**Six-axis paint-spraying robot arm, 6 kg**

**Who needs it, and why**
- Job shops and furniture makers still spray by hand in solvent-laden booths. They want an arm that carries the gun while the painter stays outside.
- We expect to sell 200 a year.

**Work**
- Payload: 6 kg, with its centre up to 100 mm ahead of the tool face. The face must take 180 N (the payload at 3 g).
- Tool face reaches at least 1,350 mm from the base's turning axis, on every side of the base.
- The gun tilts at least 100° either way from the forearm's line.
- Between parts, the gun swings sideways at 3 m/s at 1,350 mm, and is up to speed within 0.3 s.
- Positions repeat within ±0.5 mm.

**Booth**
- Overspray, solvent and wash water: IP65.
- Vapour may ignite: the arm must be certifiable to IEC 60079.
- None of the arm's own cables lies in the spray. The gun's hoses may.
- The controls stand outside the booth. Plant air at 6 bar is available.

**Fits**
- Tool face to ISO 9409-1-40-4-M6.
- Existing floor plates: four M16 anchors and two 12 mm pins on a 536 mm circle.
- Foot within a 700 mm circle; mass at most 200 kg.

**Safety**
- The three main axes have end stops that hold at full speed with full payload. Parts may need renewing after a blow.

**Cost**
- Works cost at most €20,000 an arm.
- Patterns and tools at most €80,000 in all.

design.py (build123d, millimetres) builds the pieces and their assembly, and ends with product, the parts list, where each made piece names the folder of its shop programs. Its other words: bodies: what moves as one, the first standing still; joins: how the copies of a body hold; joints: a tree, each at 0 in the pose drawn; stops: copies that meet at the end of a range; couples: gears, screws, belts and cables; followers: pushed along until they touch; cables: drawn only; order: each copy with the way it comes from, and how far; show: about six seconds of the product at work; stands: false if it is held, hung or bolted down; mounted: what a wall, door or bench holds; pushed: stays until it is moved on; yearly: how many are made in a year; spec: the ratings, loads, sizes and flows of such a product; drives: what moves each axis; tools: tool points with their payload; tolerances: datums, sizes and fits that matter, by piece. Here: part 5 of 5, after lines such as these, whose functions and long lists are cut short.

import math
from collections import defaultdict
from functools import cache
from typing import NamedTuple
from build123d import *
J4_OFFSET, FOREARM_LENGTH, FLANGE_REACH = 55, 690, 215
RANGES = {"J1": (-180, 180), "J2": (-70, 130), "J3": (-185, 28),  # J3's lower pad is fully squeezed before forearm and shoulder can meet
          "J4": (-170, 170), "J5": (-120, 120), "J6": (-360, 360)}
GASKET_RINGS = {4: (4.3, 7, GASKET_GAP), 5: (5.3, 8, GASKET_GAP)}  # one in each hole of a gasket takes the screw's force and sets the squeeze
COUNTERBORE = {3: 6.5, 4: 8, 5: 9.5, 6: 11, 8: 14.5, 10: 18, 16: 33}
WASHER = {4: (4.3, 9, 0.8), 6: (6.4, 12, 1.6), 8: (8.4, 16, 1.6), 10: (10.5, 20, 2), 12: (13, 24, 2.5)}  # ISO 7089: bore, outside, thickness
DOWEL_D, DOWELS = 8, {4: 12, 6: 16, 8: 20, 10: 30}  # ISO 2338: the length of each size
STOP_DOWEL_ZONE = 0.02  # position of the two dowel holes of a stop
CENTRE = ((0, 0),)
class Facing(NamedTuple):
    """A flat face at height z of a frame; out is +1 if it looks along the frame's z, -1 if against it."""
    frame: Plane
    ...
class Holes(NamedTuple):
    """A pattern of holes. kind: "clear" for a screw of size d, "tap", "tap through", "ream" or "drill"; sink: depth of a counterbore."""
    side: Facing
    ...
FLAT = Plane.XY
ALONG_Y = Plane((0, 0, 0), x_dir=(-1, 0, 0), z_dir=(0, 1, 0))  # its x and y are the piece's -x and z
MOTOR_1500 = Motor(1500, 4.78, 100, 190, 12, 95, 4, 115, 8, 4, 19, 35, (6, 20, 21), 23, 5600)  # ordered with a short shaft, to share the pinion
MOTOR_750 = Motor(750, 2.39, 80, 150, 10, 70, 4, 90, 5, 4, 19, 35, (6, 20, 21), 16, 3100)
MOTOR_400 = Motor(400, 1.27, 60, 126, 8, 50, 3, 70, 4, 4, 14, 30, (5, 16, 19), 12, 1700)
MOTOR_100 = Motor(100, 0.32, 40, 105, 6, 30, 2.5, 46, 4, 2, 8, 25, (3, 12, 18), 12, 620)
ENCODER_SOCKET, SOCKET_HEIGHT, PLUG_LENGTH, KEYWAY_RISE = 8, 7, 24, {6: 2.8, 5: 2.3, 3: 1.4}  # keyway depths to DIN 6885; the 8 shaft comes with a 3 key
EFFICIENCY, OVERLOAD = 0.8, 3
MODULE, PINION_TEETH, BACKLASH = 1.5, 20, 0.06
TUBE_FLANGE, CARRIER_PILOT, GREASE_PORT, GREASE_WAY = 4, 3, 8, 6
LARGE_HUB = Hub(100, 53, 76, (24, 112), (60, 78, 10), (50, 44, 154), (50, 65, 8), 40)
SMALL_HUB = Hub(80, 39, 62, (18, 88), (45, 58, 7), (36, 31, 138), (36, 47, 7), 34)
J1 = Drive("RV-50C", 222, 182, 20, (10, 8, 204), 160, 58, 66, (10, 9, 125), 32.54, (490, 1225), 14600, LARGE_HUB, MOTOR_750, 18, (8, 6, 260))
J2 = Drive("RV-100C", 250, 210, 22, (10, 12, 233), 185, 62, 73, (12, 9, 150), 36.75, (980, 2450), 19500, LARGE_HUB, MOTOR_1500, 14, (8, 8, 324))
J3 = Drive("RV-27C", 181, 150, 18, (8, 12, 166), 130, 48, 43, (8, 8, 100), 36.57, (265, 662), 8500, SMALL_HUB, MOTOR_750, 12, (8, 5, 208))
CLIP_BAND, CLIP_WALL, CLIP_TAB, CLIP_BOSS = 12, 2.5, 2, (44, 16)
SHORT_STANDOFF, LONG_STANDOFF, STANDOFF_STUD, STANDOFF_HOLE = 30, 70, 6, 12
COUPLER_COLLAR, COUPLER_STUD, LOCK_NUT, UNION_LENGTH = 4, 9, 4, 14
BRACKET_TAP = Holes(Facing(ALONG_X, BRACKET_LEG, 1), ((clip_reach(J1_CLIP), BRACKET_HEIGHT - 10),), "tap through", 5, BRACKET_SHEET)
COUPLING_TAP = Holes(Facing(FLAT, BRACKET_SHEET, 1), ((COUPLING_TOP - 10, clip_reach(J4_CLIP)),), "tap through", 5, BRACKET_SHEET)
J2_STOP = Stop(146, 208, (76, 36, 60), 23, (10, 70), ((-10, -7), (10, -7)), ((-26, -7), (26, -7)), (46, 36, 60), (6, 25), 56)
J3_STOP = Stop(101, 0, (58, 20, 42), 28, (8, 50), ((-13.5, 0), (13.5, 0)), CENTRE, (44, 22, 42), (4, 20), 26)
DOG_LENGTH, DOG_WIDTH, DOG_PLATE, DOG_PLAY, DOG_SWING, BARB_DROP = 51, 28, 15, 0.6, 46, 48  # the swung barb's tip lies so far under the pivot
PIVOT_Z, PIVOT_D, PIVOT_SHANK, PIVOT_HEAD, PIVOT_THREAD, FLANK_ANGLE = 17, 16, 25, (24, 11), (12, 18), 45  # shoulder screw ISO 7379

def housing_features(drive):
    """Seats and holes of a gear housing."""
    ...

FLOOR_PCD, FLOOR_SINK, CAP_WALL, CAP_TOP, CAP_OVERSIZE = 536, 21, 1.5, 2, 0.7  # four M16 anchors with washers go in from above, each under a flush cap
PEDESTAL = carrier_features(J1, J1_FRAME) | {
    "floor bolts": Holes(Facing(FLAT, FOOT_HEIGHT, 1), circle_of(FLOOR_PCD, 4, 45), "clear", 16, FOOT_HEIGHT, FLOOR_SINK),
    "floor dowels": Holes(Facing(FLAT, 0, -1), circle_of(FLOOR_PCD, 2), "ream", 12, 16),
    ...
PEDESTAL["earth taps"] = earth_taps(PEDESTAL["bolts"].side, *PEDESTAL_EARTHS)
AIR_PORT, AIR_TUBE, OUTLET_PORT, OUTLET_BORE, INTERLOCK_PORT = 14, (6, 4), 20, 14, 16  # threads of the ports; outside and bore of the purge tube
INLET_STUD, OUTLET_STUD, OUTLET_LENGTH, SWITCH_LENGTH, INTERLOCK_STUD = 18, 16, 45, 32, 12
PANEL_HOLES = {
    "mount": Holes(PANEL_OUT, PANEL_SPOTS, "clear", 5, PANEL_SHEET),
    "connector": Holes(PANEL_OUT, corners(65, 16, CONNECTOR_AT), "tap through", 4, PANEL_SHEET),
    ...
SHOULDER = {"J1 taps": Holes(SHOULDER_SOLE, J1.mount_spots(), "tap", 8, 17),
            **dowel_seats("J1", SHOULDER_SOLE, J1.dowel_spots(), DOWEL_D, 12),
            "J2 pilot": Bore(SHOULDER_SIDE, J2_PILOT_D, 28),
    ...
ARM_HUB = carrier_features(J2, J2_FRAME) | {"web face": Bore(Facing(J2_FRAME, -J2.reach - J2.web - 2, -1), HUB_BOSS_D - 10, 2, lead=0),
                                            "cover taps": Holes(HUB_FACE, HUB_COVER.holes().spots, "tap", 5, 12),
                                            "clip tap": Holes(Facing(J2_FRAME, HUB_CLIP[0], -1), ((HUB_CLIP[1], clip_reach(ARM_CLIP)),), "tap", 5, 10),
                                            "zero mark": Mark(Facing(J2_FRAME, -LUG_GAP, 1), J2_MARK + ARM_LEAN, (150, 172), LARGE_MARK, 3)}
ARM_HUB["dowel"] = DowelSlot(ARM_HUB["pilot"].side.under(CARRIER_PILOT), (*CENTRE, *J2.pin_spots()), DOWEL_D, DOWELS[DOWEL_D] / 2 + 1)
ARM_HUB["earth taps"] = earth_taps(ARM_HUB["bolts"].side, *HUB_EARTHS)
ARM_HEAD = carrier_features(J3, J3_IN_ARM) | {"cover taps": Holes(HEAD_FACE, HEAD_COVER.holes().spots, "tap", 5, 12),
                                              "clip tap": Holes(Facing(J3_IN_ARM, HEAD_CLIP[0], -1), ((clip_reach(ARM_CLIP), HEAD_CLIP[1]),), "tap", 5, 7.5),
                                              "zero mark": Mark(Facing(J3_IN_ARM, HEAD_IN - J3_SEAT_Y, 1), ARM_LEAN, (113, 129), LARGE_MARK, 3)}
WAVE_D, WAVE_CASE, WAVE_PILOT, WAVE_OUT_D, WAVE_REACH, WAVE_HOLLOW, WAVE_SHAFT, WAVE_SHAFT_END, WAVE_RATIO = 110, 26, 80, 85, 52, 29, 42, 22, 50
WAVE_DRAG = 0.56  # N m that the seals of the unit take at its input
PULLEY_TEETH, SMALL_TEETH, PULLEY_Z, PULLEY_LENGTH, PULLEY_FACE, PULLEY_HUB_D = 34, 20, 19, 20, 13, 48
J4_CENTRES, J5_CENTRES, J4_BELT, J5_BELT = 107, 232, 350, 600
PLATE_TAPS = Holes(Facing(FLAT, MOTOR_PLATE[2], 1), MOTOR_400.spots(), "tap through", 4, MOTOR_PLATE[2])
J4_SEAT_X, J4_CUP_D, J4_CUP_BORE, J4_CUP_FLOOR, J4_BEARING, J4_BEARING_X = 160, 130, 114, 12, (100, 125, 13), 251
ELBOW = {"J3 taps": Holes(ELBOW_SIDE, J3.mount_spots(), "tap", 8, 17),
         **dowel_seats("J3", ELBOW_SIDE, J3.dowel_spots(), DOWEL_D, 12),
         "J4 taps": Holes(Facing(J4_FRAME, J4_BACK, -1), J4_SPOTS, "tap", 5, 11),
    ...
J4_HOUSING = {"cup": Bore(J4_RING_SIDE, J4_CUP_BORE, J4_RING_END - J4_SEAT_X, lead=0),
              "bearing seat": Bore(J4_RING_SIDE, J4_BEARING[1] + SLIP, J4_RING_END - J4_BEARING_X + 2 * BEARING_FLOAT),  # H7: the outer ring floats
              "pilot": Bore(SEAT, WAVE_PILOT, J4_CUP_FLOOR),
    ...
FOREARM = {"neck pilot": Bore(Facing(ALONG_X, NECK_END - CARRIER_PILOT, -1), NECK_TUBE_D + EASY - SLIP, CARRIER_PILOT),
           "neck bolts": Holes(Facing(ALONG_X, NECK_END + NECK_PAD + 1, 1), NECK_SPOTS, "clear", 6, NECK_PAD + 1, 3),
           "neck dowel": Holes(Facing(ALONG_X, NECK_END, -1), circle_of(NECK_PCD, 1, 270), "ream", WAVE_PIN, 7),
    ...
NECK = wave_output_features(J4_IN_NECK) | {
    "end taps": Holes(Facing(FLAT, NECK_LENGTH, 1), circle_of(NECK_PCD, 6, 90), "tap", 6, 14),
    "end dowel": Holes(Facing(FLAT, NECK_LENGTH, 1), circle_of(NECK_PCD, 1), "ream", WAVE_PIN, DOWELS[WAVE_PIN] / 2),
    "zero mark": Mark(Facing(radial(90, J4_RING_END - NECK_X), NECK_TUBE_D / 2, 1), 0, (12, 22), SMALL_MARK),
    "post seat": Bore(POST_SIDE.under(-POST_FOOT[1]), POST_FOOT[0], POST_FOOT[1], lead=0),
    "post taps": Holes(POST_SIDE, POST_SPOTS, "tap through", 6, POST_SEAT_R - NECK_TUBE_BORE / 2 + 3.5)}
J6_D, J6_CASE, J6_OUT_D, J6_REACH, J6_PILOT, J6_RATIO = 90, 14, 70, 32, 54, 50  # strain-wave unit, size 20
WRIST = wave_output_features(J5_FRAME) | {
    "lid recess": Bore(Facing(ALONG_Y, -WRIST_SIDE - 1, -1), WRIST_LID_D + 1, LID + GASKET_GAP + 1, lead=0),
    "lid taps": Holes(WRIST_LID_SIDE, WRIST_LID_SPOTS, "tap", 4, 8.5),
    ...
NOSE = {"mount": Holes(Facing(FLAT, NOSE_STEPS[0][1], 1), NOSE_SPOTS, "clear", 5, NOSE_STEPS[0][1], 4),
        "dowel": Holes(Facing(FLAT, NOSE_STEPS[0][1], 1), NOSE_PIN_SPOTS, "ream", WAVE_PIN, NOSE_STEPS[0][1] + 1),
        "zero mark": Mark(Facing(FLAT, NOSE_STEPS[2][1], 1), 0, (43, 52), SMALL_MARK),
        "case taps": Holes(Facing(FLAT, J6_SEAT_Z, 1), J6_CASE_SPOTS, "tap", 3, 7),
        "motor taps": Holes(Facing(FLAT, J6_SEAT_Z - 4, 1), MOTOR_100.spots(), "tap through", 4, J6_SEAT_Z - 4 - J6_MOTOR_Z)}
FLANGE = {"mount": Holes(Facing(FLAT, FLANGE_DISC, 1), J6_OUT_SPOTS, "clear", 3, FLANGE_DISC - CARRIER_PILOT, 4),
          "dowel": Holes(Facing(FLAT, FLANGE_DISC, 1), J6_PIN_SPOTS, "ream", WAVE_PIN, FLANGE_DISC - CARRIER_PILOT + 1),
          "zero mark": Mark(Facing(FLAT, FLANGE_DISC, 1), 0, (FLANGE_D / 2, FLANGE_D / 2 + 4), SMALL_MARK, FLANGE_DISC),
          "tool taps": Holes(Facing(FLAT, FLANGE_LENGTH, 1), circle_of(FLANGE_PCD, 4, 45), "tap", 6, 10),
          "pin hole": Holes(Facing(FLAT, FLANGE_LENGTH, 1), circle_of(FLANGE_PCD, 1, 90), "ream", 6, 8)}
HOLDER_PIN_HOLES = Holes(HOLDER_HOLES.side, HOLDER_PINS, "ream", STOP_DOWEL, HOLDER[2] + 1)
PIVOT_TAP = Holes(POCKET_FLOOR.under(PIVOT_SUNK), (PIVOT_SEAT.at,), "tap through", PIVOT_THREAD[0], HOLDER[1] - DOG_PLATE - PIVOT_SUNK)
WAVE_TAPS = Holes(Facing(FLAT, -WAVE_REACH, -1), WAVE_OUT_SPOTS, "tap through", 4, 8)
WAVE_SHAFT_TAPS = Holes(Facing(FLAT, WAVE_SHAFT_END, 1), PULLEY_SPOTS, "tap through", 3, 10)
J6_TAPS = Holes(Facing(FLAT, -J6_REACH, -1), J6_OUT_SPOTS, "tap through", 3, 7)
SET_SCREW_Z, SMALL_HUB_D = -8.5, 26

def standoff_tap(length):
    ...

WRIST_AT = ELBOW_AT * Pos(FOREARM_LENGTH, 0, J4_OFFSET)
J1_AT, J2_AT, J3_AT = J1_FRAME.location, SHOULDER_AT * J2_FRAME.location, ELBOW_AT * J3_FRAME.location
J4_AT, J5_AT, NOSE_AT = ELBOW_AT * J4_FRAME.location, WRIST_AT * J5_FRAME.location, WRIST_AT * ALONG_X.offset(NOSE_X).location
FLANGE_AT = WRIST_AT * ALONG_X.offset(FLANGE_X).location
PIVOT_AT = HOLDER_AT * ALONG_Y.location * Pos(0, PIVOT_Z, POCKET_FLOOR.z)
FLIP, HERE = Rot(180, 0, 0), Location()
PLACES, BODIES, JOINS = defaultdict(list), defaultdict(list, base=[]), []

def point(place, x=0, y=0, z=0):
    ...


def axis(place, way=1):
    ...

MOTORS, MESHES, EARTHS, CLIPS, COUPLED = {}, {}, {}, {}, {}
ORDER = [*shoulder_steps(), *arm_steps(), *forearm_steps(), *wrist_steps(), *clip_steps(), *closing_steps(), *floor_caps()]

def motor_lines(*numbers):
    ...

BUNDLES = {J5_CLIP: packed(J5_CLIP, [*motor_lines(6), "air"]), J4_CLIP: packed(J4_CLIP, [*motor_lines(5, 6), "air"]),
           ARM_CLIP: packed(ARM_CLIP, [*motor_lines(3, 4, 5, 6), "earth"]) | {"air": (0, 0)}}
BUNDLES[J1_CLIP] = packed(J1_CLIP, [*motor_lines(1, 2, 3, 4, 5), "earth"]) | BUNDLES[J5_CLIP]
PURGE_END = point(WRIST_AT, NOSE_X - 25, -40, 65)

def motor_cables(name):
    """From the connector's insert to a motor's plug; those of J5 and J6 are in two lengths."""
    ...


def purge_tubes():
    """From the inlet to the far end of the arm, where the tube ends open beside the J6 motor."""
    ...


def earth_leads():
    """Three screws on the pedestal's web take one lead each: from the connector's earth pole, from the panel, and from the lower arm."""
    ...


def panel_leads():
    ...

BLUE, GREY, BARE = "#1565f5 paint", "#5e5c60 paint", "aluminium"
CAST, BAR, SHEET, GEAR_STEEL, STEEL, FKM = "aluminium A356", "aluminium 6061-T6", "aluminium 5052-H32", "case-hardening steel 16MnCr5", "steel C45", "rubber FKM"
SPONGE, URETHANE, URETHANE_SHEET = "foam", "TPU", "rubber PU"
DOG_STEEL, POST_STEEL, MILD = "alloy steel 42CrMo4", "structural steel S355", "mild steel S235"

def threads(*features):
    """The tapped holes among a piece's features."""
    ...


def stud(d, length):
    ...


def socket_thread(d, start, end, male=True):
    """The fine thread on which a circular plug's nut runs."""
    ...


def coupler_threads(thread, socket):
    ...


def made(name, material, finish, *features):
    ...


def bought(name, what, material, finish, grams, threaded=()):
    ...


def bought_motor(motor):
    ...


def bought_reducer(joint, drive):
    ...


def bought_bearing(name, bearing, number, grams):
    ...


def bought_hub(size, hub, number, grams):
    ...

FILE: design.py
PLUG_KINDS = {23: ("power plug M23 x 1, three phases, earth and brake pair, 630 V 28 A", 70), 16: ("power plug M16 x 1, three phases, earth and brake pair, 630 V 16 A", 30),
              12: ("power plug M12 x 1, M-coded, three phases, earth and brake pair, 630 V 8 A", 15), ENCODER_SOCKET: ("encoder plug M8 x 1, 8 poles, shielded, 30 V 1.5 A", 8)}
STANDARDS = {"Cap screw": "ISO4762", "Painted cap screw": "ISO4762", "Button screw": "ISO7380", "Painted button screw": "ISO7380", "Set screw": "ISO4026"}
WAVE_25 = "hollow strain wave reducer SHG-25-50-2UH, 50:1, with crossed-roller bearing and seals"
WAVE_20 = "strain wave reducer size 20, 50:1, with crossed-roller bearing and seals"
PIECES = (
    made("Pedestal", CAST, GREY, *PEDESTAL.values()) | made("Shoulder", CAST, BLUE, *SHOULDER.values()) | made("Lower arm", CAST, BLUE, *ARM_HUB.values(), *ARM_HEAD.values())
    | made("Elbow", CAST, BLUE, *ELBOW.values()) | made("Forearm", CAST, BLUE, *FOREARM.values()) | made("Wrist", CAST, BLUE, *WRIST.values())
    | made("J1 housing", CAST, BLUE, *housing_features(J1).values()) | made("J2 housing", CAST, BLUE, *housing_features(J2).values())
    | made("J3 housing", CAST, BLUE, *housing_features(J3).values()) | made("J4 housing", CAST, BLUE, *J4_HOUSING.values())
    | made("Hub cover", CAST, BLUE) | made("Head cover", CAST, BLUE) | made("Belt cover", CAST, BLUE)
    | made("Neck", BAR, BLUE, *NECK.values()) | made("Nose", BAR, BLUE, *NOSE.values()) | made("Tool flange", STEEL, BLUE, *FLANGE.values())
    | made("Pinion", GEAR_STEEL, "steel") | made("Large centre wheel", GEAR_STEEL, "steel") | made("Small centre wheel", GEAR_STEEL, "steel")
    | made("Large cable tube", STEEL, "blackened steel") | made("Small cable tube", STEEL, "blackened steel") | made("Cable sleeve", "acetal (POM)", "white plastic")
    | made("Large pulley", BAR, BARE) | made("Motor plate", MILD, "zinc steel", PLATE_TAPS)
    | made("Stop block", STEEL, BLUE, *J2_STOP.end_taps()) | made("Stop pad", URETHANE, "black plastic")
    | made("Small stop block", STEEL, BLUE, *J3_STOP.end_taps()) | made("Small stop pad", URETHANE, "black plastic")
    | made("Pedestal stop", POST_STEEL, GREY) | made("Stop bush", URETHANE_SHEET, "#5e5c60 rubber") | made("J1 dog", DOG_STEEL, BLUE)
    | made("Dog holder", STEEL, BLUE, PIVOT_TAP) | made("J4 bar", MILD, BLUE) | made("J4 post", STEEL, BLUE)
    | made("Pedestal lid", SHEET, GREY) | made("Shoulder lid", SHEET, BLUE) | made("Elbow lid", SHEET, BLUE) | made("Forearm lid", SHEET, BLUE) | made("Wrist lid", SHEET, BLUE)
    | {k: v for name in ("Pedestal", "Shoulder", "Elbow", "Forearm", "Wrist", "Hub", "Head", "Belt", "Panel") for k, v in made(f"{name} gasket", SPONGE, "black rubber").items()}
    | made("Connector panel", MILD, "zinc steel", *PANEL_HOLES.values()) | made("Harness bracket", "steel DC01", "zinc steel", BRACKET_TAP)
    | made("Coupling bracket", "steel DC01", "zinc steel", COUPLING_TAP)
    | made("Belt guard", SHEET, BARE)
    | bought_motor(MOTOR_1500) | bought_motor(MOTOR_750) | bought_motor(MOTOR_400) | bought_motor(MOTOR_100)
    | bought_reducer("J1", J1) | bought_reducer("J2", J2) | bought_reducer("J3", J3) | bought_hub("Large", LARGE_HUB, 6812, 110) | bought_hub("Small", SMALL_HUB, 6809, 40)
    | bought_bearing("Neck", J4_BEARING, 6820, 310)
    | bought("J1 V-ring", "V-ring seal V-180A FKM", FKM, "black rubber", 65) | bought("J4 V-ring", "V-ring seal V-120L FKM", FKM, "black rubber", 25)
    | bought("Wave case", WAVE_25, "steel", "steel", 950) | bought("Wave output", WAVE_25, "steel", "steel", 850, threads(WAVE_TAPS))
    | bought("Wave input", WAVE_25, "steel", "steel", 300, threads(WAVE_SHAFT_TAPS))
    | bought("J6 reducer case", WAVE_20, "steel", "steel", 400) | bought("J6 reducer output", WAVE_20, "steel", "blackened steel", 520, threads(J6_TAPS))
    | bought("J6 reducer input", WAVE_20, "steel", "steel", 80)
    | bought("Small pulley", "timing pulley HTD 5M, 20 teeth, bore 14 with keyway", "aluminium", BARE, 30,
             threads(Holes(Facing(ALONG_Y, SMALL_HUB_D / 2, 1), ((0, SET_SCREW_Z),), "tap", 3, SMALL_HUB_D / 2 - MOTOR_400.shaft / 2)))
    | bought("J4 belt", f"timing belt HTD {J4_BELT}-5M-9", "rubber CR", "black rubber", 12) | bought("J5 belt", f"timing belt HTD {J5_BELT}-5M-9", "rubber CR", "black rubber", 22)
    | bought("Key 6", "parallel key DIN 6885 A 6 x 6 x 20", "steel", "steel", 5) | bought("Key 5", "parallel key DIN 6885 A 5 x 5 x 16", "steel", "steel", 3)
    | bought("Key 3", "parallel key DIN 6885 A 3 x 3 x 12", "steel", "steel", 1)
    | {k: v for d, (what, grams) in PLUG_KINDS.items()
       for k, v in bought(f"Plug M{d}", what, "brass", "nickel", grams, [socket_thread(d, (0, 0, 1), (0, 0, SOCKET_HEIGHT), False)]).items()}
    | bought("Grease plug", "screw plug M8 with bonded washer", "steel", "zinc steel", 6, [stud(GREASE_PORT, 7)])
    | {k: v for bore in BUNDLES for k, v in bought(f"Clip {bore}", f"rubber-lined cable clip DIN 3016, {bore} x {CLIP_BAND}", "steel", "zinc steel", round(0.4 * bore)).items()}
    | {k: v for length in (SHORT_STANDOFF, LONG_STANDOFF) for k, v in bought(f"Standoff M5x{length}", f"hexagon spacer M5 x {length}, male and female", "steel", "zinc steel",
                                                                             round(0.4 * length), [stud(5, STANDOFF_STUD), *threads(standoff_tap(length))]).items()}
    | bought("Connector", "heavy-duty bulkhead connector 24B, screw-locked, IP66, 108 poles and earth, 250 V 10 A", "aluminium", "grey paint", 330)

    | bought("Wrist connector", "bulkhead coupler M12 x 1, M-coded, 630 V 8 A, mounting thread M16 x 1.5", "brass", "nickel", 22, coupler_threads(16, MOTOR_400.socket))
    | bought("Encoder coupler", "bulkhead coupler M8 x 1, 8 poles, shielded, 30 V 1.5 A, mounting thread M14 x 1.5", "brass", "nickel", 15, coupler_threads(14, ENCODER_SOCKET))
    | bought("Air union", "bulkhead push-in air fitting M14 x 1.5, tube 6 on both sides, short", "brass", "nickel", 22, [stud(AIR_PORT, COUPLER_STUD)])
    | {k: v for d in (14, 16) for k, v in bought(f"Lock nut M{d}", f"lock nut M{d} x 1.5 for bulkhead fittings", "brass", "nickel", 4,
                                                 threads(Holes(Facing(FLAT, LOCK_NUT, 1), CENTRE, "tap through", d, LOCK_NUT))).items()}
    | bought("Interlock socket", "bulkhead socket M12 x 1, 4 poles, for Ex i circuits, 30 V 0.1 A, IP67, mounting thread M16 x 1.5", "PA6", "light blue plastic", 12,
             [stud(INTERLOCK_PORT, INTERLOCK_STUD)])
    | bought("Floor cap", f"flush rubber sealing cap for a {COUNTERBORE[16]} counterbore", FKM, "#5e5c60 rubber", 8)
    | bought("Purge inlet", "bulkhead push-in air fitting M14 x 1.5, tube 6 on both sides", "brass", "nickel", 35, [stud(AIR_PORT, INLET_STUD)])
    | bought("Purge outlet", "purge outlet valve M20 x 1.5 with flow switch Ex ia IIC T4, opens at 10 mbar, switches at 150 l/min, 8.2 V 8 mA", "brass", "nickel", 140,
             [stud(OUTLET_PORT, OUTLET_STUD)])
    | bought("Relief valve", "safety relief valve M14 x 1.5, opens at 30 mbar", "brass", "nickel", 30, [stud(AIR_PORT, 8)])
    | {k: v for d, size in GASKET_RINGS.items() for k, v in bought(f"Gasket ring M{d}", "spacer ring {} x {} x {}".format(*size), "stainless steel", "steel", 0.4).items()}
    | bought("Toothed washer", "toothed lock washer DIN 6798 A 5.3", "steel", "zinc steel", 0.3)
    | bought("Bonded seal", "bonded sealing washer M5, 5.7 x 10 x 1, FKM lip", "steel", BLUE, 0.4)
    | bought("Pivot screw", "shoulder screw ISO 7379, 16 x 25, M12, 12.9", "steel", BLUE, 90, [stud(*PIVOT_THREAD)])
    | bought("Pressure switch", "differential pressure switch Ex ia IIC T4, 2 mbar, 8.2 V 8 mA, reference port M5", "PA6", "black plastic", 25, [stud(5, 4)])
    | bought("Earth lug", "ring terminal M5, 2.5 mm2", "copper", "tin", 1)
    | {f"Washer M{d}": {"bought": f"ISO7089 M{d}"} for d in WASHER} | {f"Dowel {d}": {"bought": f"ISO2338 {d}x{length}"} for d, length in DOWELS.items()}
    | {name: {"bought": f"{STANDARDS[name.rpartition(' ')[0]]} {name.split()[-1]}", "finish": BLUE if name.startswith("Painted") else "blackened steel"}
       for name in PLACES if name.rpartition(" ")[0] in STANDARDS}
    | {name: {"bought": f"ORING {name.split()[-1]}", "material": FKM, "finish": "brown rubber"} for name in PLACES if name.startswith("O-ring")})

# joint: the body it is on, the body it moves, a place on its axis, motor, ratio, speed in degrees a second, and the reducer's rated and starting torque
BELT_RATIO = PULLEY_TEETH / SMALL_TEETH
AXES = {"J1": ("base", "shoulder", J1_AT, J1.motor, J1.ratio * J1.hub.teeth / PINION_TEETH, 130, J1.limits),
        "J2": ("shoulder", "lower arm", J2_AT, J2.motor, J2.ratio * J2.hub.teeth / PINION_TEETH, 105, J2.limits),
        "J3": ("lower arm", "elbow", J3_AT, J3.motor, J3.ratio * J3.hub.teeth / PINION_TEETH, 170, J3.limits),
        "J4": ("elbow", "forearm", J4_AT * FLIP, MOTOR_400, WAVE_RATIO * BELT_RATIO, 420, (51, 127)),
        "J5": ("forearm", "wrist", J5_AT, MOTOR_400, WAVE_RATIO * BELT_RATIO, 420, (51, 127)),
        "J6": ("wrist", "flange", FLANGE_AT, MOTOR_100, J6_RATIO, 522, (25, 56))}
# joint: the body that carries its motor, and the turns of the reducer's input for one of the joint
INPUTS = {"J1": ("shoulder", -J1.ratio), "J2": ("shoulder", J2.ratio), "J3": ("elbow", -J3.ratio), "J4": ("elbow", -WAVE_RATIO), "J5": ("forearm", -WAVE_RATIO), "J6": ("wrist", -J6_RATIO)}


def drive_torque(joint, overload, limit):
    """What a motor gives at its joint, less the drag of a sealed hollow unit; the servo drive holds it to the reducer's limit."""
    motor, ratio = AXES[joint][3:5]
    return min(int(overload * motor.torque * ratio * EFFICIENCY - WAVE_DRAG * WAVE_RATIO * (joint in ("J4", "J5"))), limit)


def hinge(name, on, moves, at, along):
    return {"name": name, "type": "hinge", "on": on, "moves": moves, "at": [round(v, 4) for v in at], "axis": axis(along)}


def drive_train(joint):
    """The hinges and couples from a joint back to its motor's shaft."""
    (carried, ratio), along, (unit, *stage) = INPUTS[joint], AXES[joint][2], MESHES[joint]
    piece, _, number = MOTORS[joint][1].rpartition("-")
    rotor = hinge(f"{joint} rotor", carried, f"{joint} rotor", point(PLACES[piece][int(number) - 1]), along)
    if not stage:
        return [rotor], [{"follows": f"{joint} rotor", "drive": joint, "ratio": ratio, "between": unit, "unit": True}]
    first = {"belt": stage[1]} if stage[1:] else {"ratio": -AXES[joint][4] / abs(ratio)}
    return ([hinge(f"{joint} input", carried, f"{joint} input", point(along), along), rotor],
            [{"follows": f"{joint} input", "drive": joint, "ratio": ratio, "between": unit, "unit": True},
             {"follows": f"{joint} rotor", "drive": f"{joint} input", "between": stage[0]} | first])


def held_to(zone, holes):
    """Dowel holes whose places are held within a zone of that diameter."""
    return {"features": [{"at": list(holes.side.at(*spot, holes.depth / 2).position), "size": "H7", "position": zone} for spot in holes.spots]}


product = {
    "name": "Six-axis spray-painting robot arm, 6 kg",
    "yearly": 200,
    "pieces": PIECES,
    "bodies": dict(BODIES),
    # Grease goes in at the top of a gear housing, through the reducer, and out by a hose on the outlet in the carrier's web.
    # Every screw but the earth screws is set with anaerobic thread locker, which also seals the taps that go through a wall; the carriers' faces,
    # and machined flanges that have no gasket or O-ring, are set with flange sealant.
    # Dowels and shaft seals are drawn without their oversize, and grease and sealant not at all
    "joins": JOINS,
    # Both dowels of a stop take the blow, so neither sits in a slot: each pair of holes is reamed in one set-up, and gauged.
    "tolerances": {"J1 housing": held_to(STOP_DOWEL_ZONE, housing_features(J1)["stop dowels"]), "Dog holder": held_to(STOP_DOWEL_ZONE, HOLDER_PIN_HOLES),
                   "J2 housing": held_to(STOP_DOWEL_ZONE, housing_features(J2)["stop dowels"]), "Stop block": held_to(STOP_DOWEL_ZONE, J2_STOP.pin_holes())},
    "joints": [*(hinge(joint, on, moves, point(at), at) | {"range": list(RANGES[joint])} for joint, (on, moves, at, *_) in AXES.items()),
               *(part for joint in AXES for part in drive_train(joint)[0]),
               hinge("J1 dog", "shoulder", "dog", point(PIVOT_AT), PIVOT_AT) | {"range": [-DOG_SWING, DOG_SWING]}],
    "stops": [{"joint": "J1 dog", "at": way * DOG_SWING, "between": ["J1 dog-1", "Dog holder-1"]} for way in (-1, 1)],
    "followers": [{"joint": "J1 dog", "between": ["J1 dog-1", "Pedestal stop-1"], "pushed": True}],  # its weight swings it back
    "couples": [couple for joint in AXES for couple in drive_train(joint)[1]],
    # At full speed the motors of J1 to J3 turn at 3200 to 4200 rpm of the 5000 that they allow, those of J4 to J6 at 4350 to 5950 of 6000.
    "drives": [{"joint": joint, "by": MOTORS[joint], "rated": drive_torque(joint, 1, limits[0]), "peak": drive_torque(joint, OVERLOAD, limits[1]), "speed": speed, "brake": True}
               for joint, (*_, speed, limits) in AXES.items()],
    "tools": [{"on": "Tool flange-1", "at": list(point(WRIST_AT, FLANGE_REACH)), "payload_kg": 6}],
    # The cabinet outside the booth is left out; all but the interlock enters by the connector (10 A a pole; two poles a phase for J1 and J3, three for J2).
    # The hood is screwed onto its seal and stands under the purge's pressure; two short pilot pins in the stop circuit part before any other pole.
    # 200 V three-phase from six servo drives: J1 and J3 4.1 A (12 A peak), J2 8.2 A (25 A), J4 and J5 2.6 A (7.8 A), J6 1.1 A (3.3 A).
    # Their plugs bear these peaks: M16 for J1 and J3, M23 for J2, M12 for J4 to J6. Every encoder has an M8 plug, which fits no power socket.
    # 24 V from each drive's brake output: 0.5 A (J1, J3), 0.8 A (J2), 0.3 A (J4 to J6). Phases, earth and brake pair run in each motor's orange cable.
    # 5 V 0.1 A and the serial pair from each drive's encoder input run in each motor's green cable. The encoders keep their count without a battery.
    # 8.2 V 8 mA, intrinsically safe (Ex ia): from two isolating switch amplifiers in the cabinet, by a cable of their own to the interlock socket, and by two
    # light blue leads each to the pressure switch and the outlet's flow switch. Only these are live before the purge. Its timer runs only while the flow
    # switch is closed, and the stop circuit keeps the 200 V, 24 V and 5 V cut, and so the brakes on, until it has run out, and whenever the pressure switch opens.
    # Earth: the connector's earth pole to the pedestal, and from there to panel and lower arm, by yellow leads; the other links by the earth cores of their motors.
    "cables": [*(length for name in motor_lines(*range(1, 7)) for length in motor_cables(name)), *purge_tubes(), *panel_leads(), *earth_leads()],
    "order": ORDER,
    "show": [{"move": dict(zip(AXES, pose)), "seconds": seconds} for *pose, seconds in (
        (-33, 51, -36, -68, -36, -27, 0.9), (0, 33, -9, 0, -25, -90, 0.6), (33, 51, -36, 68, -36, -153, 0.6),
        (33, 62, -29, 49, -45, -129, 0.4), (0, 48, -3, 0, -45, -90, 0.6), (-33, 62, -29, -49, -45, -51, 0.6),
        (-29, 45, -19, 0, 64, 151, 0.7), (29, 45, -19, 0, 64, 209, 0.8), (0, 0, 0, 0, 0, 0, 1))],
    "stands": False,
    "mounted": ["Pedestal-1"],
    # The cabinet's regulator feeds the purge inlet with 4.5 bar: 4.6 m of tube with its bends and fittings then take 200 litres a minute to the wrist.
    # The air comes back through every link at 19 mbar, of which the outlet valve in the panel takes 14. Its switch proves 150, which leaves 50 for leaks
    # and gives five changes of the arm's 145 litres in five minutes. Then 5 mbar are held.
    "spec": {"grams": 163000, "ip": 65,
             "loads": [{"on": "Tool flange-1", "newtons": 180, "way": [0, 0, -1], "at": list(point(WRIST_AT, FLANGE_REACH))}],  # the payload at 3 g
             "flows": [{"of": "air", "bar": 0.019, "in": list(PURGE_END), "out": list(point(PLACES["Purge outlet"][0], z=4 - OUTLET_STUD)), "bore": OUTLET_BORE - 1}],
             "mates": [["Tool flange-1", "PCD 40"], ["Pedestal-1", f"PCD {FLOOR_PCD}"]]},
}
